University robotics groups want to study whole-body motion: walking, carrying, looking and reaching at once. Full-size machines need a hall, a crane and a budget that most groups lack. We need a small humanoid robot that one person can lift on to a bench, that falls without ending the week's work, and that computes on board without a cable. The groups will open it, change it and take it to conferences. They hold no stock of our parts, so a broken piece must not stop them until a parcel arrives. They work on dry, level floors, often with a tether overhead, and have chargers for 14.8 V packs. The hands only need to hold a light box between them.

| Need | Target or limit |
|---|---|
| Volume | 60 a year |
| Height | at most 650 mm |
| Mass with battery | at most 4 kg |
| Driven axes | 30: 7 in each arm, 6 in each leg, 2 in the waist, 2 in the neck |
| Load | 0.74 kg in each hand, close to the chest, for short lifts |
| Endurance | 1 hour at 65 W average |
| Battery | 14.8 V nominal, at most 100 Wh for air travel, changed without tools |
| Tether | bears a 100 N catch |
| Fall | 200 N sideways at the middle of the head leaves the neck straight |
| Repair | any broken structural piece replaced at the lab within one working day |
| Stop | one control cuts every drive and leaves the computer running |
| Surroundings | indoors, 10 to 30 °C |
| Cost of parts | at most 6,000 USD |

**Design reasoning**

Thirty axes in 4 kg leave 133 g for each, including its share of structure, battery and computer. Separate motors, reducers, encoders and drivers would use up both that and the money, so I buy bus servos that hold all four in one case. At shoulder, elbow, wrist and hip I take a two-axis servo: 98 to 102 g instead of two at 65 g. Eight of these and 14 single ones drive the 30 axes, and weigh 1.53 kg together. I aim at 3.4 kg, or 33.4 N.

**The legs set the height**

With the knee bent by 65 degrees and the hip over the ankle, the knee stands 62 mm ahead. On one leg that asks 33.4 × 0.062 = 2.1 N m. At the full 650 mm and 4 kg it would be 2.8, against the 3.0 N m stall of my strongest servo. So I keep the robot at 564 mm: 36 from sole to ankle, 106 to the knee, 128 to the hip pitch axis. The strong servo goes only to knee and ankle pitch, because it is a dear one. Its driving limit is 1.61 N m, so this squat on two legs (1.0 each) stays within it, and on one leg it is momentary.

A linkage could move the knee servo up to the hip. But a 12 mm crank, whose lever halves at the ends of 120 degrees, would put 3.0 / 0.006 = 500 N on its rod. The shin is therefore screwed straight to horn and idler.

At the ankle the foot itself limits the demand. Weight at the toe gives 33.4 × 0.080 = 2.7 N m of pitch, which the strong servo can give only briefly, and at the sole's edge 33.4 × 0.026 = 0.9 of roll, for which a 1.9 N m servo is enough. Hip roll on one leg carries the body and the other leg: (2.28 kg × 38 mm + 0.56 × 76) × 9.81 = 1.3 N m. That is over the two-axis servo's driving limit of 1.09 and under its stall of 1.8, so it suits a step and not a long stand. A 45 degree bow puts the upper body's 2.28 kg about 100 mm ahead of the hips, or 1.1 N m on each hip pitch: that is at the driving limit, so it too is for moments.

Hip yaw mostly fights inertia, and a 23 g servo of 1.0 N m does it through a 1:1 spur pair. Its output must not carry the robot. The thigh turns on a separate 8 mm steel shaft, with a thrust bearing above and below, and two radial bearings 13 mm apart that take the 1.3 N m as 100 N each.

**A waist from two small motors**

Two of the strong servos, one per axis, would weigh 164 g and give 3.0 N m each. Two of the 23 g ones in a bevel differential weigh 46 g, and both work on whichever axis needs them. Pinions of 8 teeth drive side gears of 15, whose second rings of 26 drive a top gear of 34. That gives 2 × 1.0 × 15/8 = 3.75 N m in roll and 4.9 in yaw. A 30 degree lean of the upper body, 2.1 kg about 100 mm above the axis, asks 1.0. At stall a pinion tooth carries 153 N, or 153 / (8 × 1.63 × 0.33) = 36 MPa at its root; PLA bears 45 along its layers. The price is play: I estimate 1.6 to 2.1 degrees in roll before the gears are run in and shimmed.

**Arms that stay in line**

A two-axis servo's outputs lie 24 mm apart. If I hang the limb directly on the second one, it swings on a 24 mm radius as it turns. A 1:1 spur pair brings the axis back into line at shoulder, elbow and wrist. Its teeth see 1.8 / 0.012 = 150 N, or 43 MPa. That is too near PLA's 45, as this sum, like the pinion's, leaves out notch and fatigue: before release the servo's torque must be capped (26 MPa at its driving limit) or the gears widened. The driven side runs on two ball bearings on a steel axle, whose hexagonal flange is keyed in a plate under the servo.

Each hand's 7.3 N lies up to 149 mm from the elbow. With the forearm level that is 1.1 N m, plus about 0.15 for the arm itself, against a driving limit of 0.94 and a stall of 1.5. Raised by 45 degrees it falls to 0.9. At full stretch the load alone asks 7.3 × 0.241 = 1.76 N m of a shoulder that stalls at 1.8, so nobody may lift that way. Shoulder roll and yaw get the hips' stronger servo, which fits the same case for 4 g more. Shoulder pitch has 1.9 N m. The wrist needs only 7.3 × 0.059 = 0.43. Flat palms are enough for a box: ribbed PETG under 3 mm of sponge rubber.

**A head that lands first**

200 N at the head's middle acts 70.5 mm above the deck. An 8 mm journal then bends with 200 × 70.5 / 50 = 280 MPa. Plastic fails there, and quenched and tempered 42CrMo4 bears 750. So a steel axle runs up through the printed neck, and a 6 mm steel pin carries the head with about 450 MPa at its tapped bore. The pitch servo sits in the head and nods it with a crank and two rods, one pushing while the other pulls. Both neck servos give 1.0 N m; the head's weight needs less than 0.1.

**Making 60 a year**

There are 37 different plastic pieces. Even at 3,000 USD a mould, tools would add 37 × 3,000 / 60 = 1,850 USD to each robot of the first year. Milled aluminium needs no moulds, but leaves a lab waiting for a parcel. Filament printing costs no tooling, and a lab can print its own spare. It asks that forks lie on their sides, so that the layers run round the bend, and that bearing seats are reamed, 0.04 mm under the bearing. PLA is stiff and serves almost everywhere; the back cover is PETG, as it carries the warm computer. Shafts are turned steel.

**Power, leads and assembly**

One hour at 65 W and the 100 Wh limit bracket the pack: four cells of 5 Ah give 74 Wh. Two 12 V converters each feed one arm and one leg. The stop switch sits ahead of both converters, while the computer takes battery voltage directly. Three-wire leads run from servo to servo, with loops behind the joints. Their plugs are rated 3 A; a limb takes about 2 A for minutes, but up to 10 when stalled.

The waist servos and gears go into the pelvis first, then the torso on its steel post, then the torso's servos and battery box, the head, the legs and the arms. Back and chest cover close last. Three turn buttons, braked by O-rings, release the chest cover, and the battery then unplugs and slides out forwards.

**Against the brief**

- Height: met, 564 mm standing straight, crest included.
- Mass: not shown yet. The aim is 3.4 kg against 4; servos, battery and computer take 2.03, and the rest must be added up.
- Axes: met, 30 as divided.
- Load: to be tested. With the forearms raised 45 degrees the weight takes 0.87 of the elbow's 0.94 N m, which is too close while the arm's share is a guess, and the squeeze that holds a box by friction comes on top: it must be worked out, and the elbow may need the shoulder's servo; level forearms can exceed the limit. Far reaches with the load can overload shoulder and waist, and a 45 degree bow with it stalls the hips: held close, it then lies about 200 mm ahead of them and adds 7.3 × 0.20 = 1.5 N m to the 1.1 on each, against 1.8. The controller, which isn't in the model yet, therefore keeps loaded forearms raised by at least 45 degrees and the hands at most 149 × cos 45° = 105 mm ahead of the shoulders, where the load asks 7.3 × 0.105 = 0.77 N m of a shoulder pitch servo that may drive 1.32. To either side of the shoulders the hands go at most 90 mm: that asks 7.3 × 0.090 = 0.66 of shoulder roll, which may drive 1.09, and together with the reach ahead at most 14.5 × 0.135 = 2.0 of the waist, which may drive 2 × 0.76 × 15/8 = 2.85. It also holds the loaded trunk upright: the load then lies about 100 mm ahead of the hips, and asks 0.73 of each while both feet stand. On one foot the full load would ask 1.27 + 14.5 × 0.038 = 1.82 of hip roll, which stalls at 1.8, so both feet then stay down. At a walk the robot carries at most half the load, which asks 1.5 there for the length of a step; whether that is enough is still to be asked of the buyer.
- Endurance: met by calculation with a new pack, 74 / 65 = 1.1 hours; once it has aged to 88 % of its capacity, the hour is no longer reached and the pack must be replaced. Cold cells give less, so the hour is to be tested at 10 °C.
- Battery: met, 14.8 V, 74 Wh, no tools.
- Tether: the handle's loop bears about 30 MPa at 100 N; the whole load path is to be tested.
- Fall: the steel stays straight by calculation; the printed head frame and the neck's bearing seats in the torso are to be tested. On its back the robot lands on the computer's fan, 46 mm behind the cover: it needs a guard, which the model lacks.
- Repair: to be tested, for prints and shafts alike. A lab cannot print the steel shafts, so a spare of each of the seven kinds, 89 g in all, comes with every robot and counts in its cost. If a second shaft of one kind breaks before its spare is replaced, the day is missed; to close that gap, two of each must be supplied. A hard drop from table height will probably crack hip and shoulder yokes, which are then reprinted.
- Stop: met by the wiring.
- Surroundings: to be tested at 30 °C with the computer at full load and the servos working. A converter's heat sink then reaches about 70 °C at 4 A, and PLA softens near 60: prints that get so warm must change to PETG.
- Cost: not costed; a priced parts list must settle it before release. Printing without tools, small servos at waist, neck and hip yaw, and only four strong ones serve it.
- Volume: 60 a year needs no moulds; printing capacity is to be tested.

Three more things stay open. No servo has a brake, so the robot sags when stopped, and could topple off a bench on to someone: a frame that tethers it there by its handle therefore comes with it, and counts in its cost. Two uprights and a beam of 30 mm aluminium profile are clamped to the bench, and the strap is too short for the robot to reach the edge. With 100 N sideways at the beam, 800 mm up, each upright bears about 50 × 800 / 1,800 = 22 MPa. The model leaves the frame out, and the robot is not released for the bench until the tether's load path has been tested with it. The plugs are overloaded in bursts, and could overheat if these last: each limb's outlet therefore needs a slow 3 A fuse, as the 7 A one still drawn lets them carry more than twice their rating for good, though a stall of a few seconds then lets the limb drop. Such a fuse does not reset, so ten spare ones come with every robot. And the head can strike the handle when it looks far up or far down while turned, so the controller, once written, lets it look up by at most 15 degrees when it is turned by more than 10, and down by at most 45 when it is turned by more than 90.

design.py (build123d, millimetres) builds the pieces and their assembly, and ends with product, the parts list, where each made piece names the folder of its shop programs. Its other words: bodies: what moves as one, the first standing still; joins: how the copies of a body hold; joints: a tree, each at 0 in the pose drawn; stops: copies that meet at the end of a range; loops: pins that close a linkage; couples: gears, screws, belts and cables; followers: pushed along until they touch; cables: drawn only; order: each copy with the way it comes from, and how far; show: about six seconds of the product at work; yearly: how many are made in a year; spec: the ratings, loads, sizes and flows of such a product; drives: what moves each axis; tools: tool points with their payload; balances: it walks, flies, swims or balances. Part 1 of 4:

FILE: design.py
"""A printed humanoid, 0.56 m tall, with 30 axes on 22 bus servos. X is forward, Y left, Z up."""

from math import acos, asin, atan2, cos, degrees, hypot, pi, radians, sin, sqrt, tan

from build123d import *


# ---- Skeleton
ANKLE_Z = 36  # sole to ankle axes
SHIN = 106  # ankle to knee
THIGH = 104  # knee to hip roll axis
HIP_Y = 38
WAIST_Z = 45  # hip pitch axis to waist centre
SHOULDER_X, SHOULDER_Y = -4, 94
UPPER_ARM, FOREARM = 92, 90
NECK_X, NECK = 22, 28  # neck yaw axis ahead of the waist; deck to neck pitch axis

# Each axis: lowest and highest angle from the upright zero, and the angle at which it stands.
AXES = {
    "neck yaw": (-150, 150, 0), "neck pitch": (-35, 80, 7), "waist roll": (-30, 30, 0), "waist yaw": (-90, 90, 0),
    "shoulder pitch": (-90, 180, -10), "shoulder roll": (-20, 90, 5), "shoulder yaw": (-150, 150, 90), "elbow roll": (-110, 140, -33),
    "elbow yaw": (-150, 150, -90), "wrist pitch": (-80, 110, 64), "wrist roll": (-80, 110, 0),
    "hip pitch": (-90, 135, 6), "hip roll": (-45, 45, 0), "hip yaw": (-90, 90, 0), "knee": (0, 120, 21), "ankle pitch": (-100, 45, -21), "ankle roll": (-90, 90, 0),
}
LEAN = AXES["hip pitch"][2] - AXES["knee"][2] - AXES["ankle pitch"][2]  # of the body, with the soles flat

# ---- Servos, to the Dynamixel X430, 2X430 and X330 case and horn patterns: horn along +Z, tail along +Y
CASE_W, CASE_D, NOSE, TAIL = 28.5, 34, 11.25, 35.25
TWIN, TWIN_GAP = 36, 24  # section of a two-axis servo; distance between its axes
HORN_D, HORN_UP, HORN_SUNK, HORN_CIRCLE = 20.5, 2, 2.5, 16
HORN_FACE, TWIN_FACE = CASE_D / 2 + HORN_UP, TWIN / 2 + HORN_UP
SIDE_ROWS, SIDE_PITCH, END_PITCH = (4, 28), 12, 16  # M2.5 holes in the sides and ends
TWIN_HOLES = [(x, y) for x in (-14, 14) for y in (-8, 32)]
MINI_W, MINI_D, MINI_NOSE, MINI_TAIL = 20, 23, 9.5, 24.5
MINI_HORN_D, MINI_HORN_UP, MINI_CIRCLE = 16, 3, 12
MINI_ROWS, MINI_PITCH = (-7.5, 22.5), 16
TAPPED = 4  # depth of the threads in cases and horns
SOCKET_W, SOCKET_H, SOCKET_DEEP = 10, 4.2, 4  # JST EH, three pins
SOCKET_Z, MINI_SOCKET_Z = (-10, 10), (-17, -9)

# ---- Fits and fasteners
WALL = 3  # under the head of a horn or case screw
SLIP = 0.2  # a side, round a part that is pushed into a print
GAP = 0.5  # between links that turn past each other
LEAD = 0.4  # lead-in chamfer
BREAK, TIP = 0.2, 0.3  # chamfers on turned edges and on shaft ends
M2, M25, M3, M4, ST22, ST29 = (2.3, 4.3), (2.8, 5.2), (3.4, 6.2), (4.3, 8), (2.5, 4.7), (3.2, 6)  # clearance hole, counterbore
M2_FINE = (2.2, 4.2)  # ISO 273 fine, drilled, where four screws alone key a gear to its horn
M25_COARSE = (3.1, 5.4)  # ISO 273 coarse, where a pilot centres the piece
PILOT22, PILOT29, PALM_PILOT = 1.7, 2.3, 1.85
INSERTS = {"Insert": (3, 4, 4), "Hip insert": (3, 4, 6), "Pivot insert": (4, 5, 8)}  # heat-set: thread, outside, length
(_, INSERT_D, INSERT_L), (_, _, HIP_INSERT_L), (_, PIVOT_INSERT_D, _) = INSERTS.values()
NUT2, NUT3 = (4, 1.6), (5.5, 2.4)  # ISO 4032: across flats, height
WASHER, WIDE_WASHER = (2.7, 6, 0.5), (4.3, 12, 1)  # ISO 7089 M2.5 and ISO 7093 M4: bore, outside, thickness
SHIM = (6.1, 8, 0.2)  # one lies at each face of a side gear; moving it to the other face sets the mesh
TAP_DRILLS = {2.5: 2.05, 4: 3.3}
B683, B684, B686, B688, MR148 = (3, 7, 3), (4, 9, 4), (6, 13, 5), (8, 16, 5), (8, 14, 4)  # ball bearings: bore, outside, width
THRUST = (8, 16, 5)  # F8-16M thrust bearing
LIP, HANGING_LIP, THRUST_LIP = 0.9, 0.5, 2  # a bearing seat's shoulder is this much narrower than the seat; less as a printed ledge, more under a bevel gear's thrust
PRESS, STEEL_PRESS = 0.04, 0.02  # a reamed seat is this much under the bearing or shaft that is pressed in: in a print, in steel
NIP = 0.2  # a shaft is this much shorter than what it carries, so that its screw takes up the play
CLOSE = 0.1  # a side, at a pilot or key that locates a print

# ---- Gears
THINNING = 0.12  # of each spur tooth
INNER_BACKLASH, OUTER_BACKLASH = 0.3, 0.25  # of a bevel pair, printed in layers of 0.1 and run in as a set; moving a shim outward takes up 0.16 and 0.11 of it
SPUR_FORM, BEVEL_FORM = (20, 0.9, 1.15), (25, 0.8, 1)  # pressure angle; addendum and dedendum in modules
SPUR_MODULE, SPUR_TEETH, SPUR_W, ARM_GEAR_W = 1.2, 20, 5, 8.5
SPUR_GAP = SPUR_MODULE * SPUR_TEETH
SPUR_PHASE = 180 / SPUR_TEETH
SPIGOT_D, SPIGOT_H = 11, 1.2
PINION_TEETH, INNER_TEETH, INNER_MODULE, INNER_W, INNER_SLANT = 8, 15, 2.1, 8, 0.25  # slant in pitches
PINION_SHIFT = 0.3  # the pinion's teeth are this much thicker and its mate's thinner, so that both are about equally strong
OUTER_TEETH, TOP_TEETH, OUTER_MODULE, OUTER_W, OUTER_SLANT = 26, 34, 1.5, 5.5, 0.45

# ---- Arms: levels below the roll axis of a twin servo
PLATE_T, PLATE_LIP = 5, 1.6  # a lip at each end locates the plate on the servo's case
PLATE_Y = (-NOSE - PLATE_LIP, TAIL + PLATE_LIP)
CUP_D, CUP_DEEP = 22.6, 1.5  # the drive gear's pilot round the horn
PLATE_Z = -TWIN / 2 - PLATE_T
GEAR_TOP = PLATE_Z - GAP
GEAR_FOOT = GEAR_TOP - ARM_GEAR_W
ARM_SPACER = 8
ARM_SEAT = GEAR_TOP - B684[2] - ARM_SPACER  # floor of the lower bearing's seat
AXLE_D, AXLE_FLANGE, AXLE_TAP = 3.98, (17, 2.4), 7  # the flange is a hexagon, across its flats
AXLE_SHOULDER = (6, PLATE_T + GAP - AXLE_FLANGE[1])  # it passes the plate, so that the inner rings are clamped on steel
AXLE_L = -TWIN / 2 - AXLE_FLANGE[1] - ARM_SEAT + B684[2] - NIP
BRIDGE_TOP, BRIDGE_FOOT = -34, -41
GEAR_GRIP = 5  # of the screws that hold a driven gear
ARM_W, HUB_D, LEG_T = 24, 23, 4
YOKE_W, YOKE_T = 28, 4
YOKE_REACH = 27  # shoulder horn to roll axis
FOREARM_FACE, FOREARM_BEND = ARM_SEAT - B684[2], (12, 7)  # the forearm's one leg ends flush with the wrist's second bearing; outer and inner radius of its angle
HAND_W, HAND_REACH, HAND_T = 22, 42, 4  # the hand rolls clear of the forearm's leg
PALM_X, PALM_W, PALM_T = (-55, TWIN_FACE + WALL), 44, 13
PALM_SCREWS = [(x, y) for x in (PALM_X[0] + 4, PALM_X[1] - 4) for y in (-16, 16)]
PALM_PAD = 3
PALM_SPINE, PALM_SKIN, PALM_RIBS, PALM_RIB_T, PALM_SLANT = 2.4, 1.4, 8, 1, 7

# ---- Legs: levels below the hip roll axis
HIP_INNER_T, HIP_HALF, HIP_BRIDGE = 5, 25.5, (25.5, 31)
HIP_YOKE_W, HIP_YOKE_FLOOR, HIP_YOKE_T = 28, -22, 4
HIP_GEAR_TOP = HIP_YOKE_FLOOR - HIP_YOKE_T - GAP
HIP_GEAR_FOOT = HIP_GEAR_TOP - SPUR_W
HIP_GRIP = 2.3  # under the screw heads in the yoke's floor
HIP_WEB = 18  # between the thrust bearings, with a radial bearing at each end
SHAFT_D, SHAFT_FLANGE, SHAFT_SPIGOT, SHAFT_TAP = 7.97, (21, 3), 9, 11
END_FLOAT = 0.2  # of the thigh between its thrust bearings: the screw seats on the shaft's end, and clamps neither balls nor print
SHAFT_L = 2 * THRUST[2] + HIP_WEB + END_FLOAT
BARREL_D, BARREL_TOP = 27, -33
CRADLE_T = 2.4
THIGH_HALF, KNEE_R, GUARD_X = 18.5, 13, 28
KNEE_WINDOW = (15, 14)  # in each side of the thigh, beside a socket of the knee servo
SHIN_T, SHIN_R, SHIN_BOW = 4.5, 12, (2, 18)  # the shin bows forward at mid length
ROLL_HORN_X = -24  # face of the ankle roll horn
ANKLE_FRONT, ANKLE_CHIN, ANKLE_BROW = 31, -10, (22, 21)  # the bracket's square front: its face and its foot; the level where it slopes back, and how far forward the top reaches
ANKLE_DECK, ANKLE_STEP = 42, -17  # the raised top over the pitch servo, and its rear face
ANKLE_GUSSET, ANKLE_RIB = (-34, -13, 48, 6), 6  # a gusset's rear end, its peak and its front end; the room over the saddle under the shin's web
FOOT_X, FOOT_W, HEEL_W, FOOT_T = (-38, 80), 52, 44, 5
UPRIGHT_W, UPRIGHT_T, KEEL_H = (23, 14), (5, 7.5), 3.5  # of the rear and the front upright
TOE_UPRIGHT = (25 - UPRIGHT_T[1], 25)  # the foot's front upright stands between the pitch servo and the bracket's front

# ---- Pelvis and waist: from the waist centre
PINION_X = 11
PINION_HORN_Z = -24.5
PINION_SPIGOT, PINION_DOG, HUB_SLOT = (6, 3.6), 1.7, 4.1  # four dogs of this height enter the slots of the hub
DOG_REACH, DOG_TAPER = 7, 0.3  # dogs and slots are wedges, which the screw draws home without play
PINION_HUB_T, PINION_SCREW, PINION_NUT = 7, 12.7, 2.4  # above the horn: hub, head of the screw, top of its nut
PELVIS_HALF, PELVIS_FOOT, PELVIS_FLANGE, PELVIS_T = 13, -53.5, 19, 6
PELVIS_BED = 7  # half the length of the floor under the noses of the waist servos
PELVIS_BOLT_Y, PELVIS_BOLT_Z, HIP_POST = 15, (-41, -20.5), 8  # each bolt enters a square post of a hip bracket
PELVIS_SCREWS = [(k * PELVIS_BOLT_Y, z) for k in (-1, 1) for z in PELVIS_BOLT_Z]
SIDE_GEAR_FACE, SIDE_GEAR_BACK = 17, 29
PELVIS_INSIDE = SIDE_GEAR_BACK + GAP
PELVIS_END = PELVIS_INSIDE + PELVIS_T
WAIST_AXLE_END = SIDE_GEAR_BACK + SHIM[2]
CROSS_HALF, CROSS_D, POST_D = SIDE_GEAR_FACE - SHIM[2] - CLOSE, 14, 18
WAIST_SEAT, WAIST_SPACER = 15.4, 10
JOURNAL_D, JOURNAL_L, JOURNAL_FOOT, JOURNAL_TAP = 5.98, 2 * B686[2] + WAIST_SPACER - NIP, (11, WAIST_SEAT + 5.6), 11
TRUNNION_COLLAR, TRUNNION_BORE = (8, PELVIS_END - B686[2] - WAIST_AXLE_END), 4.1
TOP_GEAR_CIRCLE = 30
WAIST_HUB, WAIST_HUB_R = 19, 2  # the torso's square hub, which holds both yaw bearings and centres and keys the top gear

# ---- Torso: from the waist centre
TORSO_X, TORSO_HALF, TORSO_Z = (-46.5, 43), 65, (22, 142)
TORSO_T, FLOOR_T, COVER_T, CHEST_BEVEL = 3, 4, 2.4, 3
FLOOR, DECK = TORSO_Z[0] + FLOOR_T, TORSO_Z[1] - TORSO_T
SHOULDER_Z = DECK - CASE_W / 2
HATCH_HALF, HATCH_Z, HATCH_LAP = 59, (34, 107), 2
BUTTONS = [(-40, 114, -1), (40, 114, -1), (0, 27, 1)]  # y, z of the screw, and the way the button points
BUTTON_W, BUTTON_L, BUTTON_T = 8, 9, 1.6
RING_BORE, RING_CORD, RING_GAP = 4, 1, 0.8  # the O-ring that brakes a button, and the depth that it is squeezed to
FLAP, FLAP_Z = 16, (38, 129)
BEAM_W, BEAM_H = 10, 7
BACK_SCREWS = [(y, z) for y in (-56, 56) for z in (FLOOR + 2, DECK - 2.5)]
HANDLE_X, HANDLE_R, HANDLE_Z, HANDLE_T, HANDLE_SCREWS, HANDLE_HOLE = -40, 13, 8, (4, 8), (-22, 22), 3.2  # the loop's centre over the deck; thickness of the loop and of its foot
HANDLE_BAR, HANDLE_ROOT = 4.5, 6  # the loop's width, and the radius with which its legs flare into the foot
NECK_SPACER, NECK_BOSS_R, NECK_WEB = 16, 11, 3  # between the yaw bearings; their boss, and its two webs to the chest
IMU_HOLES, IMU_SIZE = [(0, 120), (0, 130)], (7, 25, 20)
COMPUTER_Z, COMPUTER_SIZE, COMPUTER_PCB = 72, (28, 100, 79), 1.6  # from the carrier's back to the top of the heat sink
COMPUTER_POST, POST_SEAT = (5, 8), 0.4  # it stands on four tapped posts, each in a seat of the back cover
COMPUTER_X = TORSO_X[0] - COVER_T + POST_SEAT - COMPUTER_POST[1]
FAN_SIZE, FAN_Z, LAMP_D, LAMP_AT = (40, 10), -4, 3, (-47, 20)  # the lit fan on the heat sink; the power lamp at the carrier's right edge
COMPUTER_HOLES = [(y, COMPUTER_Z + z) for y in (-43, 43) for z in (-29, 29)]  # Jetson carrier, 86 x 58
USB_Y, USB_X, JACK_AT, PINS_Y, PIN_PITCH = (-18, -1), (-5.4, -13.4), (-8, -33), 44, 2.54  # sockets and the 40-pin header, from the carrier's back and middle
USB_PLUGS = {"USB-A plug": ((4.5, 12, 9), (7.6, 15.5, 18)), "USB-C plug": ((2.5, 8.3, 6), (6.5, 12, 16))}  # the shell inside its socket, and the body
PLUG_NECK, PLUG_BOOT, JACK_PLUG, PINS_PLUG = 1.5, (5, 4), (5.5, 8, 9, 13), 14
DECK_SLOT = (26, 36, -29, -24)
GUARD_SIZE, GUARD_R, GUARD_T = (-35, 33, 16, 8), 12, 2  # the cover of the neck gears: its ends, half width and height
GUARD_FLANGE, GUARD_SCREWS, GUARD_PEGS, PEG = (-32, 10, -24), [(-24, -20), (2, -20)], [(-26, -7), (-26, 7)], (3, 0.8)
PACK_SIZE, PACK_AT, BOX_T = (44, 73, 48), (15.5, -19.5, 64), 1.6  # 2 x 2 cells of 21.7 x 70.9 with strips and wrap, under a 4 mm protection board
PACK_LEADS = (29, -8)  # where they leave its top
BOX_SCREWS = [(x, y) for x in (2, 33) for y in (-52, 34)]  # their heads lie outside the sweep of the waist gears
BOARD_SIZE, BOARD_AT, BOARD_T, BOARD_EDGE = (54, 50), (12.5, 43, 72), 1.6, 3.5  # its plugs face the battery, its converters the left wall
BOX_WINDOW = (-6, 32, 45, 86)  # x and z of the opening in the battery box, through which the board's plugs, fuse and terminal are reached
VENT_W, VENT_PITCH, SIDE_VENTS = 3, 6, (12, 35, 52, 101)  # x and z of the slots in the left wall, where the air leaves past the converters
BOARD_HOLES = [(x * (BOARD_SIZE[0] / 2 - BOARD_EDGE), y * (BOARD_SIZE[1] / 2 - BOARD_EDGE)) for x in (-1, 1) for y in (-1, 1)]
PLUG_X, PLUG_Y, OUTLET_X, OUTLET_Y = (18.5, 10.5, -11, -19), 9.5, range(18, -19, -6), -10.5  # XT30 plugs and bus outlets
XT30_SIZE, XT30_NOSE, XT30_HOOD = (5.2, 10.2, 9), (4, 9, 5), 7  # the socket, the part of a plug that enters it, and the height of its angled hood
XT30_PIN, XT30_POLES = 1.6, [(0, -2.5), (0, 2.5)]
CONVERTER_SIZE, CONVERTER_X, HEADER_Y, HEADER_H, HEADER_SIZE = (20, 38), (10.2, -10.2), 20.5, 6, (15.2, 5.1)
SINK_H, SINK_BASE, FIN_T, FIN_PITCH, FINS = 6, 1.5, 1, 3, 11  # a converter's heat sink
ADAPTER_SIZE, ADAPTER_X, ADAPTER_HOLES = (48, 18, 14.6), 12, (-20, 20)  # U2D2, on edge against the left wall
SWITCH_AT, SWITCH_HOLE, SWITCH_PINS = (24, 121), (27.6, 10.8), 5  # the cut-out of a KCD3 rocker switch
SWITCH_WELL, WELL_WALL = (35, 18, 7), 1.6  # the rocker lies 2 below the back, where a finger reaches it and the floor does not

# ---- Head: from the neck pitch axis
HEAD_X, HEAD_W, HEAD_Z, HEAD_R, SHELL_T = (-51, 23), 96, (11, 74), 22, 2
HEAD_EDGE, HEAD_CREASE = (9, 3.5), (42, 30)  # radius of the rear and the front edge; side and crown each bend through this radius and angle to the crease between them
HEAD_MID = sum(HEAD_Z) / 2
FACE_RIM = 4.5  # of the shell, round the face plate
NECK_SLOT, LUG_SLOT, CHIN_X = (-34, 17, 6), (-20, 25), 18  # the slot's rear end, half width and height; where it widens, for the lug and the cameras' leads; where the chin closes it
EAR_AT, EAR_D, EAR_L, EAR_H, CREST_X, CREST = (-17, 43), 28, 24, 4, -16, (14, 34, 4.5)
SHELL_SCREWS, SOUND_HOLES = [(-19.5, 50), (19.5, 50)], [(y, z) for y in range(-12, 13, 4) for z in (55, 59, 63)]  # in the back of the head
FACE_SIZE, FACE_R, FACE_DEEP = (66, 44), 9, 1.6
EYE_Y, EYE_Z, EYE_RING, LENS_D = 16.5, 44.5, 28, 19
MICS, MIC_D, MIC_L = [(-24, 27), (24, 27)], 6, 3
NECK_ROD, NECK_THROW, NECK_LEAN = 36, 10, 25
NECK_SERVO = (-NECK_ROD * sin(radians(NECK_LEAN)), NECK_ROD * cos(radians(NECK_LEAN)))
POST_T, POST_HALF, ROD_STAND, HEAD_LUG, LUG_R = 13, 14, 2, 15, 9.5
BLOCK_HALF, BLOCK_FOOT, BLOCK_TOP, CHEEK_T, NECK_WAIST = 16, -19, 7, 2.5, 19  # the square neck block, its cheek outside the rods, and the round waist under it
NECK_CORE, PIN_COLLAR = (10, NECK + 6), (9, 1.5)  # the steel axle inside the printed post; the collar of the pitch pin
NECK_AXLE_L, NECK_PIN_L = 2 * B688[2] + NECK_SPACER - NIP, HEAD_LUG - NIP
CRANK_T, ROD_T, ROD_W, ROD_EYE = 5, 3, 5, 10.5
NECK_SERVO_Y = -POST_T / 2 - ROD_STAND + GAP + CRANK_T + MINI_HORN_UP
CAMERA_X, CAMERA_WALL, CAMERA_BOARD, CAMERA_HOLES = 5, 5, 26, [(-10, -10), (10, 10)]
FRAME_SCREWS = [(y, EYE_Z + z) for y in (-35, 35) for z in (-9, 9)]
SHELF_Z, SPEAKER_SIZE, SPEAKER_X, SPEAKER_HOLES = 53.5, (26, 30, 11), -22, (-19, 19)

CUT, KEEP = Mode.SUBTRACT, Mode.INTERSECT
ON_BASE = (Align.CENTER, Align.CENTER, Align.MIN)
WAYS = {"X": Vector(1, 0, 0), "Y": Vector(0, 1, 0), "Z": Vector(0, 0, 1)}
CENTRE = [(0, 0)]


# ======== Features. Square to X a sketch has (y, z), to Y (x, z), to Z (x, y).

def level(axis, at):
    return Plane.XZ.offset(-at) if axis == "Y" else {"X": Plane.YZ, "Z": Plane.XY}[axis].offset(at)


def facing(axis, at, spot=(0, 0), side=1):
    """A place on that level whose Z points along the axis, or against it."""
    plane = level(axis, at)
    return Location(Plane(plane.from_local_coords(spot), x_dir=plane.x_dir, z_dir=WAYS[axis] * side))


def lying(origin, horn, tail):
    """The place of a servo, by the ways its horn and its tail point."""
    return Location(Plane(origin, x_dir=Vector(tail).cross(Vector(horn)), z_dir=horn))


def sign(value):
    return 1 if value > 0 else -1


def polar(radius, angle, centre=(0, 0)):
    return centre[0] + radius * cos(radians(angle)), centre[1] + radius * sin(radians(angle))


def ring(diameter, centre=(0, 0), start=0, count=4):
    return [polar(diameter / 2, start + 360 * i / count, centre) for i in range(count)]


def outline(*corners):
    """A polygon; a third number rounds that corner."""
    with BuildSketch() as sketch:
        Polygon(*[corner[:2] for corner in corners], align=None)
        for x, y, *radius in corners:
            if radius:
                fillet(sketch.vertices().sort_by_distance((x, y, 0))[0], radius[0])
    return sketch.sketch


def oblong(x0, x1, y0, y1, radius):
    return outline((x0, y0, radius), (x1, y0, radius), (x1, y1, radius), (x0, y1, radius))


def hull(*circles):
    """The taut outline round circles (x, y, radius), listed anticlockwise; radius 0 is a corner."""
    pairs = list(zip(circles, circles[1:] + circles[:1]))
    normals = [degrees(atan2(b[1] - a[1], b[0] - a[0]) - acos((a[2] - b[2]) / hypot(b[0] - a[0], b[1] - a[1]))) for a, b in pairs]
    with BuildSketch() as sketch:
        with BuildLine():
            for (a, b), leaves, follows in zip(pairs, normals, normals[1:] + normals[:1]):
                Line(polar(a[2], leaves, a), polar(b[2], leaves, b))
                if b[2]:
                    ThreePointArc(polar(b[2], leaves, b), polar(b[2], leaves + (follows - leaves) % 360 / 2, b), polar(b[2], follows, b))
        make_face()
    return sketch.sketch


def fork(left, right, floor, back, tip, radius=4):
    """A U that opens from floor toward tip: left and right are (inside, outside) of its legs. The tips have a lead-in."""
    way = sign(tip - floor)
    return outline((left[1], tip), (left[1], back, radius), (right[1], back, radius), (right[1], tip), (right[0] + GAP, tip), (right[0], tip - 1.5 * way),
                   (right[0], floor, radius / 2), (left[0], floor, radius / 2), (left[0], tip - 1.5 * way), (left[0] - GAP, tip))


def slab(axis, start, end, sketch, mode=Mode.ADD, edge=0):
    """Extrudes a sketch between two levels; edge chamfers both rims."""
    body = extrude(level(axis, start) * sketch, amount=abs(end - start), dir=WAYS[axis] * sign(end - start), mode=Mode.PRIVATE).solid()
    if edge:
        rims = body.faces().sort_by(Axis((0, 0, 0), WAYS[axis]))
        body = body.chamfer(edge, None, rims[0].edges() + rims[-1].edges())
    add(body, mode=mode)


def block(x0, x1, y0, y1, z0, z1, mode=Mode.ADD):
    with Locations(((x0 + x1) / 2, (y0 + y1) / 2, (z0 + z1) / 2)):
        Box(abs(x1 - x0), abs(y1 - y0), abs(z1 - z0), mode=mode)


def boss(axis, start, end, diameter, spots=CENTRE, mode=Mode.ADD):
    with Locations(*[facing(axis, start, spot, sign(end - start)) for spot in spots]):
        Cylinder(diameter / 2, abs(end - start), align=ON_BASE, mode=mode)


def drill(axis, start, end, diameter, spots=CENTRE):
    boss(axis, start, end, diameter, spots, CUT)


def seat(axis, mouth, floor, diameter, spots=CENTRE):
    """A bore with a lead-in at its mouth."""
    drill(axis, mouth, floor, diameter, spots)
    with Locations(*[facing(axis, mouth, spot, sign(floor - mouth)) for spot in spots]):
        Cone(diameter / 2 + LEAD, diameter / 2, LEAD, align=ON_BASE, mode=CUT)


def bearing_seat(axis, mouth, far, size, spots=CENTRE, lip=LIP):
    """A seat as deep as the bearing is wide, and the bore through its shoulder."""
    seat(axis, mouth, mouth + sign(far - mouth) * size[2], size[1] - PRESS, spots)
    drill(axis, mouth, far, size[1] - lip, spots)


def lead_in(axis, mouth, inside, wider, sketch, mode=CUT):
    """The chamfer between an outline at the mouth and the one that it leads into."""
    loft([level(axis, mouth) * wider, level(axis, inside) * sketch], ruled=True, mode=mode)


def screw_holes(axis, face, head, far, size, spots):
    """Clearance holes from the level of the heads to the far side, counterbored from the face."""
    drill(axis, head, far, size[0], spots)
    if face != head:
        drill(axis, face, head, size[1], spots)


def horn_holes(axis, horn, face, centre=(0, 0)):
    """Four holes for a servo horn, and the window for its centre screw."""
    screw_holes(axis, face, horn + sign(face - horn) * WALL, horn, M2, ring(HORN_CIRCLE, centre))
    drill(axis, horn, face, 7, [centre])


def hexagon(across, spot=(0, 0)):
    with BuildSketch() as shape:
        with Locations(spot):
            RegularPolygon(across / 2, 6, major_radius=False)
    return shape.sketch


def hex_pocket(axis, start, end, across, spot=(0, 0)):
    slab(axis, start, end, hexagon(across, spot), CUT)


def turned(*profile, mode=Mode.ADD):
    """Revolves a profile of (radius, z) about Z."""
    revolve(Plane.XZ * outline(*profile), Axis.Z, mode=mode)


def half_tooth(module, pitch_radius, radius, pressure, thinning=THINNING):
    """Half the angle of an involute tooth at that radius, in degrees."""
    involute = lambda angle: tan(angle) - angle
    base = pitch_radius * cos(radians(pressure))
    return degrees((pi * module / 2 - thinning) / (2 * pitch_radius) + involute(radians(pressure)) - involute(acos(min(base / radius, 1))))


def spur():
    """The outline of the spur gears, with a tooth on +X. Under the base circle the flanks spread toward the root."""
    pitch, (pressure, addendum, dedendum) = SPUR_GAP / 2, SPUR_FORM
    radii = [pitch - dedendum * SPUR_MODULE, pitch * cos(radians(pressure)), pitch, pitch + addendum * SPUR_MODULE]
    flank = lambda tooth, side: [polar(r, 2 * SPUR_PHASE * tooth + side * (half_tooth(SPUR_MODULE, pitch, r, pressure) + spread)) for r, spread in zip(radii, (1, 0, 0, 0))]
    with BuildSketch() as sketch:
        with BuildLine():
            for tooth in range(SPUR_TEETH):
                for side in (-1, 1):
                    Line(*flank(tooth, side)[:2])
                    ThreePointArc(*flank(tooth, side)[1:])
                Line(flank(tooth, -1)[3], flank(tooth, 1)[3])
                Line(flank(tooth, 1)[0], flank(tooth + 1, -1)[0])
        make_face()
    return sketch.sketch


def root_cone(module, teeth, mate, width, apex=0):
    """(radius, z) of a bevel gear's root cone, a little past the small and the big end of its teeth."""
    cone, length = atan2(teeth, mate), module * hypot(teeth, mate) / 2
    r, z = module * (teeth / 2 - BEVEL_FORM[2] * cos(cone)), module * (mate / 2 + BEVEL_FORM[2] * sin(cone))
    return [(r * f, apex + z * f) for f in (1 - (width + 0.2) / length, 1 + 0.2 / length)]


def bevel_teeth(module, teeth, mate, width, slant, backlash, apex=0, phase=0, shift=0):
    """Adds slanted teeth round Z to a gear that lies above its apex and meets its mate at a right angle. Their flanks are straight under the working depth."""
    cone, length, (pressure, addendum, dedendum) = atan2(teeth, mate), module * hypot(teeth, mate) / 2, BEVEL_FORM
    virtual = module * teeth / 2 / cos(cone)
    radii = [virtual + h * module for h in (-dedendum - 0.2, -0.55, 0.1, addendum)]
    sections = []
    for f, twist in ((1, 0), (1 - width / length, 360 * slant / teeth)):
        def flank(side):
            flat = [polar(r, side * half_tooth(module, virtual, r, pressure, backlash / 2 - shift)) for r in radii]
            flat[0] = (flat[0][0], side * max(abs(flat[0][1]), abs(flat[1][1])))
            return [(Vector(module * teeth / 2 + (h - virtual) * cos(cone), t, module * mate / 2 - (h - virtual) * sin(cone)) * f).rotate(Axis.Z, twist) for h, t in flat]
        a, b = flank(-1), flank(1)
        sections.append(Wire([Edge.make_line(*a[:2]), Edge.make_three_point_arc(*a[1:]), Edge.make_line(a[3], b[3]), Edge.make_three_point_arc(*b[:0:-1]), Edge.make_line(b[1], b[0]), Edge.make_line(b[0], a[0])]))
    with Locations((0, 0, apex)), PolarLocations(0, teeth, start_angle=phase):
        add(Solid.make_loft(sections, ruled=True))


def mirrored(part):
    with BuildPart() as other:
        add(part)
        mirror(about=Plane.XZ, mode=Mode.REPLACE)
    return other.part


# ======== Bought parts

HEADS = {"ISO4762": {2: (3.8, 2, 1.5)}, "ISO7380": {2.5: (4.7, 1.4, 1.5), 3: (5.7, 1.65, 2), 4: (7.6, 2.2, 2.5)},
         "TAPPING": {2.2: (4.2, 1.8, 1.5), 2.9: (5.5, 2.4, 2)}}  # head diameter, height, key
SCREWS = {
    "Horn screw": ("ISO4762", 2, 6), "Gear screw": ("ISO4762", 2, 12), "Case screw": ("ISO7380", 2.5, 6),
    "Flange screw": ("ISO7380", 2.5, 10), "Rod pin": ("ISO7380", 3, 6), "Frame screw": ("ISO7380", 3, 12), "Pivot screw": ("ISO7380", 4, 10),
    "Trunnion screw": ("ISO7380", 4, 16), "Short tapping screw": ("TAPPING", 2.2, 6.5), "Tapping screw": ("TAPPING", 2.2, 9.5), "Large tapping screw": ("TAPPING", 2.9, 9.5),
}


def make_screw(name):
    standard, d, length = SCREWS[name]
    head, high, key = HEADS[standard][d]
    crown, rim = {"ISO4762": (0.46, 0.9), "ISO7380": (0.25, 0.25), "TAPPING": (0.33, 0.55)}[standard]
    point, taper = (0.1, 0.8) if standard == "TAPPING" else (0.38, 0.12)
    with BuildPart() as screw:
        turned((0, -length), (point * d, -length), (d / 2, taper * d - length), (d / 2, 0), (head / 2, 0), (head / 2, rim * high), (crown * head, high), (0, high))
        hex_pocket("Z", high, 0.45 * high, key)
    return screw.part


def make_nut(d, size):
    with BuildPart() as nut:
        with BuildSketch():
            RegularPolygon(size[0] / 2, 6, major_radius=False)
        extrude(amount=size[1])
        drill("Z", 0, size[1], d)
    return nut.part


def make_washer(size):
    with BuildPart() as washer:
        boss("Z", 0, size[2], size[1])
        drill("Z", 0, size[2], size[0])
    return washer.part


def make_o_ring():
    with BuildPart() as o_ring:
        Torus((RING_BORE + RING_CORD) / 2, RING_CORD / 2)
    return o_ring.part


def make_insert(name):
    thread, outside, length = INSERTS[name]
    with BuildPart() as insert:
        boss("Z", 0, -length, outside)
        drill("Z", 0, -length, thread)
    return insert.part


def race(size):
    """Outside diameter of a ball bearing's inner ring."""
    return size[0] + 0.32 * (size[1] - size[0])


def raceway(size, play=0):
    """(radius, z) up the outside of an inner ring, with the groove in which the balls run."""
    r, middle = race(size) / 2 + play, size[2] / 2
    return [(r, middle - 0.7), (r - 0.25, middle - 0.3), (r - 0.25, middle + 0.3), (r, middle + 0.7)]


def make_inner_ring(size):
    with BuildPart() as inner:
        turned((size[0] / 2, 0), (race(size) / 2, 0), *raceway(size), (race(size) / 2, size[2]), (size[0] / 2, size[2]))
    return inner.part


def make_outer_ring(size):
    """With its balls, and the shields that lie below its faces."""
    bore, land, rim, width, shield = race(size) / 2 + 0.05, size[1] / 2 - 0.5, size[1] / 2, size[2], 0.15
    with BuildPart() as outer:
        turned((bore, shield), (land, shield), (land, 0), (rim, 0), (rim, width), (land, width), (land, width - shield), (bore, width - shield), *raceway(size, 0.05)[::-1])
    return outer.part


def make_shaft_washer():
    with BuildPart() as washer:
        turned((THRUST[0] / 2, 0), (THRUST[1] / 2 - SLIP, 0), (THRUST[1] / 2 - SLIP, 1.5), (THRUST[0] / 2, 1.5))
    return washer.part


def make_housing_washer():
    """With the ball cage."""
    bore, rim = THRUST[0] / 2 + SLIP, THRUST[1] / 2
    with BuildPart() as washer:
        turned((bore + 0.8, 1.5), (rim - 1, 1.5), (rim - 1, 3.5), (rim, 3.5), (rim, THRUST[2]), (bore, THRUST[2]), (bore, 3.5), (bore + 0.8, 3.5))
    return washer.part


SIDE_HOLES = [(y, z * SIDE_PITCH / 2) for y in SIDE_ROWS for z in (-1, 1)]
END_HOLES = [(x * END_PITCH / 2, 0) for x in (-1, 1)]
MINI_HOLES = [(x * MINI_PITCH / 2, y) for y in MINI_ROWS for x in (-1, 1)]


def bus_sockets(tail, levels):
    """Keyed three-pin sockets in the tail of a servo or the side of the adapter, one at each level."""
    for z in levels:
        block(-SOCKET_W / 2, SOCKET_W / 2, tail - SOCKET_DEEP, tail, z - SOCKET_H / 2, z + SOCKET_H / 2, CUT)
        block(-2, 2, tail - SOCKET_DEEP, tail, z, z + SOCKET_H / 2 + 0.8, CUT)


def make_plug():
    """The housing of a bus lead, with its key; its nose is z = 0."""
    with BuildPart() as plug:
        block(0.1 - SOCKET_W / 2, SOCKET_W / 2 - 0.1, 0.1 - SOCKET_H / 2, SOCKET_H / 2 - 0.1, 0, SOCKET_DEEP)
        block(-1.9, 1.9, 0, SOCKET_H / 2 + 0.7, 0, SOCKET_DEEP)
    return plug.part


def make_usb_plug(name):
    """The mouth of its socket is z = 0."""
    (thin, wide, deep), (thick, broad, long) = USB_PLUGS[name]
    top = PLUG_NECK + long
    with BuildPart() as plug:
        block(-thin / 2, thin / 2, -wide / 2, wide / 2, -deep, PLUG_NECK)
        slab("Z", PLUG_NECK, top, oblong(-thick / 2, thick / 2, -broad / 2, broad / 2, 2), edge=LEAD)
        boss("Z", top, top + PLUG_BOOT[1], PLUG_BOOT[0])
    return plug.part


def usb_socket(name, place):
    thin, wide, deep = USB_PLUGS[name][0]
    with Locations(place * Pos(0, 0, -deep)):
        Box(thin + CLOSE, wide + CLOSE, deep, align=ON_BASE, mode=CUT)


def make_jack_plug():
    """An angled barrel plug, whose lead leaves toward -X."""
    barrel, deep, body, high = JACK_PLUG
    with BuildPart() as plug:
        boss("Z", -deep, 0, barrel)
        boss("Z", 0, high, body)
        boss("X", 0, -high, PLUG_BOOT[0], [(0, high - body / 2)])
    return plug.part


def header_pins(rows):
    return [(y * PIN_PITCH / 2, (row - (rows - 1) / 2) * PIN_PITCH) for row in range(rows) for y in (-1, 1)]


def make_header_plug():
    """It stands on the header's base at x = 0."""
    with BuildPart() as plug:
        block(0, -PINS_PLUG, -PIN_PITCH, PIN_PITCH, -2 * PIN_PITCH, 2 * PIN_PITCH)
        drill("X", 0, -7, 0.8, header_pins(4))
    return plug.part


def case_seams(half_width, y0, y1, levels):
    for z in levels:
        for x in (-half_width, half_width):
            block(x - 0.3, x + 0.3, y0, y1, z - 0.2, z + 0.2, CUT)


def make_servo():
    half, deep = CASE_W / 2, CASE_D / 2
    with BuildPart() as case:
        slab("Z", -deep, deep, oblong(-half, half, -NOSE, TAIL, 2), edge=0.6)
        case_seams(half, -NOSE, TAIL, (-9.5, 9.5))
        drill("Z", -deep, deep, 8.1)
        for side in (-1, 1):
            drill("Z", side * deep, side * (deep - HORN_SUNK - 0.05), HORN_D + 0.4)
            drill("Z", side * deep, side * (deep - 1.2), 4.4, [(x, y) for x in (-11, 11) for y in (-8, 32)])
            slab("Z", side * deep, side * (deep - 0.3), oblong(-8, 8, 15, 31, 2), CUT)
            drill("X", side * half, side * (half - TAPPED), 2.5, SIDE_HOLES)
        drill("Y", -NOSE, TAPPED - NOSE, 2.5, END_HOLES)
        drill("Y", TAIL, TAIL - TAPPED, 2.5, END_HOLES)
        bus_sockets(TAIL, SOCKET_Z)
    return case.part


def make_output(face, idler=True, holes=4):
    """Horn, output shaft, and the idler or the flush cap at its other end."""
    back = face - HORN_UP - HORN_SUNK
    with BuildPart() as output:
        boss("Z", -back, back, 8)
        for side in (-1, 1):
            end = face if idler or side > 0 else face - HORN_UP
            turned((0, side * back), (HORN_D / 2, side * back), (HORN_D / 2, side * (end - LEAD)), (HORN_D / 2 - LEAD, side * end), (0, side * end))
            hex_pocket("Z", side * end, side * (end - 1.2), 2.5)
            if end == face:
                drill("Z", side * face, side * (face - TAPPED), 2, ring(HORN_CIRCLE, count=holes))
    return output.part


def make_twin_servo():
    """One axis along X through the origin, the other along Z."""
    half = TWIN / 2
    with BuildPart() as case:
        slab("Z", -half, half, oblong(-half, half, -NOSE, TAIL, 1.5), edge=1)
        case_seams(half, 13, TAIL, (-11.5, 11.5))
        drill("X", -half, half, 8.1)
        drill("Z", -half, half, 8.1, [(0, TWIN_GAP)])
        for side in (-1, 1):
            drill("X", side * half, side * (half - HORN_SUNK - 0.05), HORN_D + 0.4)
            drill("Z", side * half, side * (half - HORN_SUNK - 0.05), HORN_D + 0.4, [(0, TWIN_GAP)])
            drill("Z", side * half, side * (half - TAPPED), 2.5, TWIN_HOLES)
            slab("X", side * half, side * (half - 0.3), oblong(21, 28, -9, 9, 1), CUT)
        bus_sockets(TAIL, SOCKET_Z)
    return case.part


def make_mini_servo():
    """The face under the horn is z = 0."""
    half = MINI_W / 2
    with BuildPart() as case:
        slab("Z", -MINI_D, 0, oblong(-half, half, -MINI_NOSE, MINI_TAIL, 1.5), edge=0.4)
        case_seams(half, -MINI_NOSE, MINI_TAIL, (-5, -18))
        turned((0, 0), (8.2, 0), (8.2, -1.55), (3.05, -1.55), (3.05, -7.95), (4.1, -7.95), (4.1, -10.05), (0, -10.05), mode=CUT)
        drill("Z", 0, -TAPPED, 2, MINI_HOLES)
        drill("Z", -MINI_D, TAPPED - MINI_D, 2, MINI_HOLES)
        bus_sockets(MINI_TAIL, MINI_SOCKET_Z)
    return case.part


def make_mini_output():
    r, top = MINI_HORN_D / 2, MINI_HORN_UP
    with BuildPart() as output:
        turned((0, top), (r - LEAD, top), (r, top - LEAD), (r, -1.5), (3, -1.5), (3, -8), (4, -8), (4, -10), (0, -10))
        drill("Z", top, top - TAPPED, 2, ring(MINI_CIRCLE))
    return output.part


COMPUTER_POSTS = [(y, z - COMPUTER_Z) for y, z in COMPUTER_HOLES]
FAN_HOLES, FAN_GRIP = ring(32 * sqrt(2), start=45), 6  # a 40 mm fan's screws, and its thickness under their heads
FAN_SCREWS = [(y, FAN_Z + z) for y, z in FAN_HOLES]
JACK = Pos(*JACK_AT, COMPUTER_SIZE[2] / 2) * Rot(0, 0, 90)  # the supply plug, with its lead to the right


def make_computer():
    """Carrier board on its posts, module, heat sink, the sockets along the upper edge and the pin header at the left."""
    deep, wide, high = COMPUTER_SIZE
    with BuildPart() as computer:
        slab("X", 0, -COMPUTER_PCB, oblong(-wide / 2, wide / 2, -high / 2, high / 2, 3))
        boss("X", COMPUTER_POST[1], -COMPUTER_PCB - 1.4, COMPUTER_POST[0], COMPUTER_POSTS)
        drill("X", COMPUTER_POST[1], COMPUTER_POST[1] - TAPPED - 1, 2.5, COMPUTER_POSTS)
        block(-COMPUTER_PCB, -8, -35, 35, FAN_Z - 23, FAN_Z + 23)
        block(-8, -deep, -29, 29, FAN_Z - 20, FAN_Z + 20)
        for z in range(FAN_Z - 18, FAN_Z + 19, 3):
            block(-11, -deep, -29, 29, z - 0.9, z + 0.9, CUT)
        boss("X", -8, -deep, 6, FAN_SCREWS)
        drill("X", -deep, 8 - deep, 3, FAN_SCREWS)
        for y, width, tall in ((JACK_AT[1], 9, 11), *((y, 14, 15.5) for y in USB_Y), (17, 16, 13.5), (33, 9, 3.3)):
            block(-COMPUTER_PCB, -COMPUTER_PCB - tall, y - width / 2, y + width / 2, high / 2 - 17, high / 2)
            if y > 0:  # network and USB-C, both unused
                block(-COMPUTER_PCB - 0.6, -1 - tall, y - width / 2 + 0.6, y + width / 2 - 0.6, high / 2 - 8, high / 2, CUT)
        drill("Z", high / 2, high / 2 - JACK_PLUG[1] - 1, JACK_PLUG[0] + CLOSE, [JACK_AT])
        for x in USB_X:
            for y in USB_Y:
                usb_socket("USB-A plug", Pos(x, y, high / 2))
        block(-COMPUTER_PCB, -COMPUTER_PCB - PIN_PITCH, PINS_Y - PIN_PITCH, PINS_Y + PIN_PITCH, -10 * PIN_PITCH, 10 * PIN_PITCH)
        boss("X", -COMPUTER_PCB, -10, 0.8, [(PINS_Y + y, z) for y, z in header_pins(20)])
    return computer.part


def make_fan():
    """It lies on the heat sink at z = 0."""
    half, high = FAN_SIZE[0] / 2, FAN_SIZE[1]
    with BuildPart() as fan:
        slab("Z", 0, high, oblong(-half, half, -half, half, 3))
        drill("Z", 0, high, 2 * half - 3)
        screw_holes("Z", high, FAN_GRIP, 0, M3, FAN_HOLES)
        boss("Z", 1, high - 1, 17)
        with Locations((0, 0, high / 2)), PolarLocations(13.5, 9):
            Box(11, 7, 0.8, rotation=(40, 0, 0))
    return fan.part


def make_lamp():
    with BuildPart() as lamp:
        turned((0, 0), (LAMP_D / 2, 0), (LAMP_D / 2, 8, 1.4), (0, 8))
    return lamp.part


def make_battery():
    deep, long, high = PACK_SIZE
    with BuildPart() as pack:
        slab("Y", -long / 2, long / 2, outline((-deep / 2, -high / 2, 11), (deep / 2, -high / 2, 11), (deep / 2, high / 2, 4), (-deep / 2, high / 2, 4)), edge=1)
    return pack.part


def make_converter():
    """Its header stands on the power board at z = 0; the module lies below, with its heat sink outermost and the fins along X."""
    wide, long = CONVERTER_SIZE
    top, back = HEADER_SIZE[1] / 2 + 1, -HEADER_H - BOARD_T
    with BuildPart() as module:
        block(-HEADER_SIZE[0] / 2, HEADER_SIZE[0] / 2, -HEADER_SIZE[1] / 2, HEADER_SIZE[1] / 2, 0, -HEADER_H)
        slab("Z", -HEADER_H, back, oblong(-wide / 2, wide / 2, top - long, top, 1))
        block(-6, 6, -24, -12, -HEADER_H, 4.4 - HEADER_H)
        block(-wide / 2, wide / 2, top - long + 1, top - long + 1 + (FINS - 1) * FIN_PITCH + FIN_T, back, back - SINK_H)
        for i in range(FINS - 1):
            gap = top - long + 1 + FIN_T + i * FIN_PITCH
            block(-wide / 2, wide / 2, gap, gap + FIN_PITCH - FIN_T, back - SINK_BASE, back - SINK_H, CUT)
    return module.part


def xt30(wide, long):
    """The keyed outline of an XT30 housing."""
    x, y = wide / 2, long / 2
    return outline((-x, -y), (x, -y), (x, y - 1.2), (x - 1.2, y), (1.2 - x, y), (-x, y - 1.2))


def make_xt30_socket():
    """It stands on the power board at z = 0."""
    wide, long, high = XT30_SIZE
    with BuildPart() as housing:
        slab("Z", 0, high, xt30(wide, long))
        slab("Z", high, high - XT30_NOSE[2], xt30(XT30_NOSE[0] + CLOSE, XT30_NOSE[1] + CLOSE), CUT)
        boss("Z", 0, -BOARD_T - 1, XT30_PIN, XT30_POLES)
    return housing.part


def make_xt30_plug():
    """In its socket. The leads leave its hood along the board."""
    wide, long, high = XT30_SIZE
    with BuildPart() as plug:
        slab("Z", high, high - XT30_NOSE[2], xt30(*XT30_NOSE[:2]))
        slab("Z", high, high + XT30_HOOD, oblong(-wide / 2, wide / 2, -long / 2, long / 2, 0.6))
    return plug.part


ADAPTER_USB = lying((-ADAPTER_SIZE[0] / 2, 0, ADAPTER_SIZE[2] / 2), (-1, 0, 0), (0, 1, 0))


def make_adapter():
    long, wide, high = ADAPTER_SIZE
    with BuildPart() as adapter:
        slab("Z", 0, high, oblong(-long / 2, long / 2, -wide / 2, wide / 2, 3), edge=0.6)
        drill("Z", 0, TAPPED, 2, [(x, 0) for x in ADAPTER_HOLES])
        usb_socket("USB-C plug", ADAPTER_USB)
        bus_sockets(wide / 2, [high / 2])
    return adapter.part


def make_imu():
    """A sensor board on two tapped spacers, whose ends are x = 0."""
    deep, wide, high = IMU_SIZE
    spots = [(0, z - (IMU_HOLES[0][1] + IMU_HOLES[1][1]) / 2) for _, z in IMU_HOLES]
    with BuildPart() as imu:
        slab("X", -deep + 2.8, -deep + 1.2, oblong(-wide / 2, wide / 2, -high / 2 + 1, high / 2 - 1, 2))
        boss("X", 0, -deep + 2.8, 5, spots)
        drill("X", 0, -TAPPED, 2.5, spots)
        block(-deep + 1.2, -deep, -2.5, 2.5, -2, 2)
        block(-deep + 2.8, -1.2, 6, 12, -9, -5)
    return imu.part


def make_switch():
    """Its bezel lies on z = 0; a spring tab at each end catches behind the cover."""
    long, wide = (SWITCH_HOLE[0] - SLIP) / 2, (SWITCH_HOLE[1] - SLIP) / 2
    with BuildPart() as switch:
        block(-long - 1.5, long + 1.5, -wide - 1.5, wide + 1.5, 0, 2)
        block(-long, long, -wide, wide, -11, 0)
        for side in (-1, 1):
            block(side * (long - 1.8), side * long, -wide, wide, -9.5, 0, CUT)
            slab("Y", -3, 3, outline(*[(side * x, z) for x, z in ((long - 0.8, -10), (long, -10), (long + 0.6, -COVER_T), (long, -COVER_T), (long, -GAP), (long - 0.8, -GAP))]))
        slab("Y", -4.5, 4.5, outline((-11, 2), (11, 2), (11, 5), (0, 3.2), (-11, 3)))
        for x in (-SWITCH_PINS, SWITCH_PINS):
            block(x - 0.4, x + 0.4, -2.4, 2.4, -17, -11)
    return switch.part


def make_camera():
    """A board camera with an M12 fisheye lens that looks along +X."""
    half, front = CAMERA_BOARD / 2, HEAD_X[1] - FACE_DEEP - CAMERA_X
    with BuildPart() as camera:
        slab("X", 0, BOARD_T, oblong(-half, half, -half, half, 1.5))
        drill("X", 0, BOARD_T, ST22[0], CAMERA_HOLES)
        block(BOARD_T, 6, -7.5, 7.5, -7.5, 7.5)
        boss("X", 6, front - 6, 14)
        boss("X", front - 6, front - 2, LENS_D - 2 * SLIP)
        boss("X", front - 2, front, 14)
        fillet(camera.faces().sort_by(Axis.X)[-1].edges(), 1.8)
    return camera.part


def make_microphone():
    with BuildPart() as capsule:
        boss("Z", 0, MIC_L, MIC_D)
    return capsule.part

def make_speaker():
    deep, wide, high = SPEAKER_SIZE
    with BuildPart() as speaker:
        slab("Z", 0, high, oblong(-deep / 2, deep / 2, -wide / 2, wide / 2, 2))
        slab("Z", 0, 2, hull(*[(0, y, 3.5) for y in SPEAKER_HOLES]))
        drill("Z", 0, 2, ST22[0], [(0, y) for y in SPEAKER_HOLES])
        turned((0, high), (11, high), (4, high - 2.5), (0, high - 1.5), mode=CUT)
    return speaker.part


SPACERS = {  # stock sleeves: outside, bore, length
    "Arm spacer": (6, 4.2, ARM_SPACER), "Neck spacer": (10, 8.2, NECK_SPACER), "Head spacer": (8, 6.2, HEAD_LUG - 2 * B686[2]), "Waist spacer": (8, 6.2, WAIST_SPACER),
    "Button bush": (RING_BORE, ST22[0], COVER_T + BUTTON_T),
}


def make_spacer(name):
    outside, bore, length = SPACERS[name]
    with BuildPart() as spacer:
        boss("Z", 0, length, outside)
        chamfer(spacer.edges().filter_by(GeomType.CIRCLE), BREAK)
        drill("Z", 0, length, bore)
    return spacer.part


# ======== Turned shafts

def stepped(head, *steps):
    """(radius, z) up the outside of a piece that stands on its head, whose bearing face is z = 0. Each step is a diameter and the level of its end."""
    rim = head[0] / 2
    profile, level_ = [(rim, -head[1]), (rim, -BREAK), (rim - BREAK, 0)], 0
    for diameter, end in steps:
        profile += [(diameter / 2, level_), (diameter / 2, end - BREAK), (diameter / 2 - BREAK, end)]
        level_ = end
    return profile


def blind_thread(end, thread, tapped, way=1):
    """(radius, z) down a tapped hole in the end of a shaft, to the drill's point."""
    core, floor = TAP_DRILLS[thread] / 2, end - way * (tapped + 2)
    return [(thread / 2, end), (thread / 2, end - way * tapped), (core, end - way * tapped), (core, floor), (0, floor - way * core * tan(radians(31)))]


def make_hip_shaft():
    """Its spigot (-Z) centres gear and yoke, which are screwed to its flange. The thigh turns on its journal."""
    r, end = SHAFT_D / 2, -SHAFT_FLANGE[1] - SHAFT_SPIGOT
    with BuildPart() as shaft:
        turned((0, end), (r - TIP, end), (r, end + TIP), (r, -SHAFT_FLANGE[1]), *stepped(SHAFT_FLANGE, (SHAFT_D, SHAFT_L)), *blind_thread(SHAFT_L, 4, SHAFT_TAP))
        drill("Z", 0, -SHAFT_FLANGE[1], 2.5, GEAR_SCREWS)
    return shaft.part


def make_arm_axle():
    """Its hexagon is keyed in the gear plate, and shut in by the servo."""
    with BuildPart() as axle:
        turned((0, 0), *stepped(AXLE_FLANGE, AXLE_SHOULDER, (AXLE_D, AXLE_L))[3:], *blind_thread(AXLE_L, 2.5, AXLE_TAP))
        slab("Z", 0, -AXLE_FLANGE[1], hexagon(AXLE_FLANGE[0]))
    return axle.part


def make_neck_axle():
    """Its journal turns in the torso; its core runs up through the printed post, and carries the neck pin."""
    with BuildPart() as axle:
        turned((0, -NECK_CORE[1]), *stepped(NECK_CORE, (SHAFT_D, NECK_AXLE_L)), *blind_thread(NECK_AXLE_L, 4, JOURNAL_TAP))
        drill("Y", -POST_T / 2, POST_T / 2, JOURNAL_D - STEEL_PRESS, [(0, -NECK)])
    return axle.part


def make_neck_pin():
    """Its spigot (-Z) is pressed through the post and the neck axle, and pins the one to the other; the head's bearings are clamped on its collar."""
    r, end = JOURNAL_D / 2, -PIN_COLLAR[1] - POST_T
    with BuildPart() as pin:
        turned((0, end), (r - TIP, end), (r, end + TIP), (r, -PIN_COLLAR[1]), *stepped(PIN_COLLAR, (JOURNAL_D, NECK_PIN_L)), *blind_thread(NECK_PIN_L, 4, JOURNAL_TAP))
    return pin.part


def make_waist_post():
    """The roll axle passes through its foot; its journal carries the torso."""
    with BuildPart() as post:
        turned((0, -JOURNAL_FOOT[1]), *stepped(JOURNAL_FOOT, (JOURNAL_D, JOURNAL_L)), *blind_thread(JOURNAL_L, 4, JOURNAL_TAP))
        drill("X", -CROSS_HALF, CROSS_HALF, B686[0], [(0, -WAIST_SEAT)])
    return post.part


def make_waist_axle():
    """It carries the cross and both side gears, and is tapped at both ends."""
    r, end = JOURNAL_D / 2, WAIST_AXLE_END
    with BuildPart() as axle:
        turned(*blind_thread(-end, 4, JOURNAL_TAP, -1)[::-1], (r - BREAK, -end), (r, BREAK - end), (r, end - BREAK), (r - BREAK, end), *blind_thread(end, 4, JOURNAL_TAP))
    return axle.part


def make_trunnion():
    """Screwed to an end of the waist axle: its collar takes the side gear's thrust, its journal runs in the pelvis."""
    bore, length = TRUNNION_BORE / 2, B686[2] - NIP
    with BuildPart() as trunnion:
        turned((bore, -TRUNNION_COLLAR[1]), *stepped(TRUNNION_COLLAR, (JOURNAL_D, length)), (bore, length))
    return trunnion.part


# ======== Gears, cranks and rods

GEAR_SCREWS = ring(HORN_CIRCLE, start=45)
DRIVE_GEAR_HEADS = -TWIN_FACE - 9


def make_drive_gear():
    """On the horn of a twin servo, at the levels of that servo. Its cup centres it on the horn's rim."""
    r, cup = HORN_D / 2, CUP_D / 2
    with BuildPart() as gear:
        slab("Z", GEAR_TOP, GEAR_FOOT + GAP, spur())
        turned((0, GEAR_TOP), (r, GEAR_TOP), (cup, GEAR_TOP + 1.5), (cup, CUP_DEEP - TWIN_FACE), (0, CUP_DEEP - TWIN_FACE))
        drill("Z", CUP_DEEP - TWIN_FACE, -TWIN_FACE, HORN_D + CLOSE)
        screw_holes("Z", GEAR_FOOT + GAP, DRIVE_GEAR_HEADS, -TWIN_FACE, M2_FINE, ring(HORN_CIRCLE))
        drill("Z", -TWIN_FACE, GEAR_FOOT, 8)
    return gear.part


def make_driven_gear():
    with BuildPart() as gear:
        slab("Z", GEAR_TOP, GEAR_FOOT, spur())
        turned((0, GEAR_FOOT), (SPIGOT_D / 2, GEAR_FOOT), (SPIGOT_D / 2, GEAR_FOOT - SPIGOT_H + LEAD), (SPIGOT_D / 2 - LEAD, GEAR_FOOT - SPIGOT_H), (0, GEAR_FOOT - SPIGOT_H))
        bearing_seat("Z", GEAR_TOP, GEAR_FOOT - SPIGOT_H, B684, lip=HANGING_LIP)
        drill("Z", GEAR_TOP, GEAR_FOOT, PILOT22, GEAR_SCREWS)
    return gear.part


def make_hip_gear():
    with BuildPart() as gear:
        slab("Z", 0, SPUR_W, spur())
        seat("Z", 0, SPUR_W, THRUST[0] + CLOSE)
        drill("Z", 0, SPUR_W, M25_COARSE[0], GEAR_SCREWS)
    return gear.part


def make_mini_gear():
    with BuildPart() as gear:
        slab("Z", 0, SPUR_W, spur())
        screw_holes("Z", SPUR_W, WALL, 0, M2, ring(MINI_CIRCLE))
        drill("Z", 0, SPUR_W, 5)
    return gear.part


def dog(root, way):
    """The wedge of a pinion's dog, seen along it."""
    tip, half = root + way * PINION_DOG, HUB_SLOT / 2
    return outline((-half - DOG_TAPER, root), (half + DOG_TAPER, root), (half, tip), (-half, tip))


def make_pinion():
    """Its apex is the origin. Its back stands on the hub, with a spigot and four dogs."""
    small, big = root_cone(INNER_MODULE, PINION_TEETH, INNER_TEETH, INNER_W)
    back, spigot = -PINION_HORN_Z - PINION_HUB_T, PINION_SPIGOT[0] / 2
    end = back + PINION_SPIGOT[1]
    with BuildPart() as pinion:
        turned((0, small[1]), small, big, (big[0], back), (spigot, back), (spigot, end - LEAD), (spigot - LEAD, end), (0, end))
        bevel_teeth(INNER_MODULE, PINION_TEETH, INNER_TEETH, INNER_W, -INNER_SLANT, INNER_BACKLASH, phase=180 / PINION_TEETH, shift=PINION_SHIFT)
        for axis in "XY":
            slab(axis, -DOG_REACH, DOG_REACH, dog(back, 1))
        screw_holes("Z", 0, -PINION_HORN_Z - PINION_SCREW, end, M2, CENTRE)
    return pinion.part


def make_pinion_hub():
    """On the horn: a socket and four slots for the pinion, and under them the nut of the pinion's screw."""
    r = MINI_HORN_D / 2 + GAP
    with BuildPart() as hub:
        turned((0, 0), (r - 1, 0), (r, 1), (r, PINION_HUB_T - GAP), (r - GAP, PINION_HUB_T), (0, PINION_HUB_T))
        seat("Z", PINION_HUB_T, PINION_HUB_T - PINION_SPIGOT[1], PINION_SPIGOT[0] + 2 * CLOSE)
        screw_holes("Z", PINION_HUB_T, WALL, 0, (M2[0], HUB_SLOT), ring(MINI_CIRCLE))
        for inner, floor in ((MINI_CIRCLE / 2, WALL), (0, PINION_HUB_T - PINION_DOG - SLIP)):
            with Locations((0, 0, floor)), PolarLocations(inner + r / 2, 4):
                Box(r, HUB_SLOT, PINION_HUB_T, align=ON_BASE, mode=CUT)
        for axis in "XY":
            slab(axis, -r, r, dog(PINION_HUB_T, -1), CUT)
        hex_pocket("Z", 0, PINION_NUT, NUT2[0])
        drill("Z", 0, PINION_HUB_T, M2[0])
    return hub.part
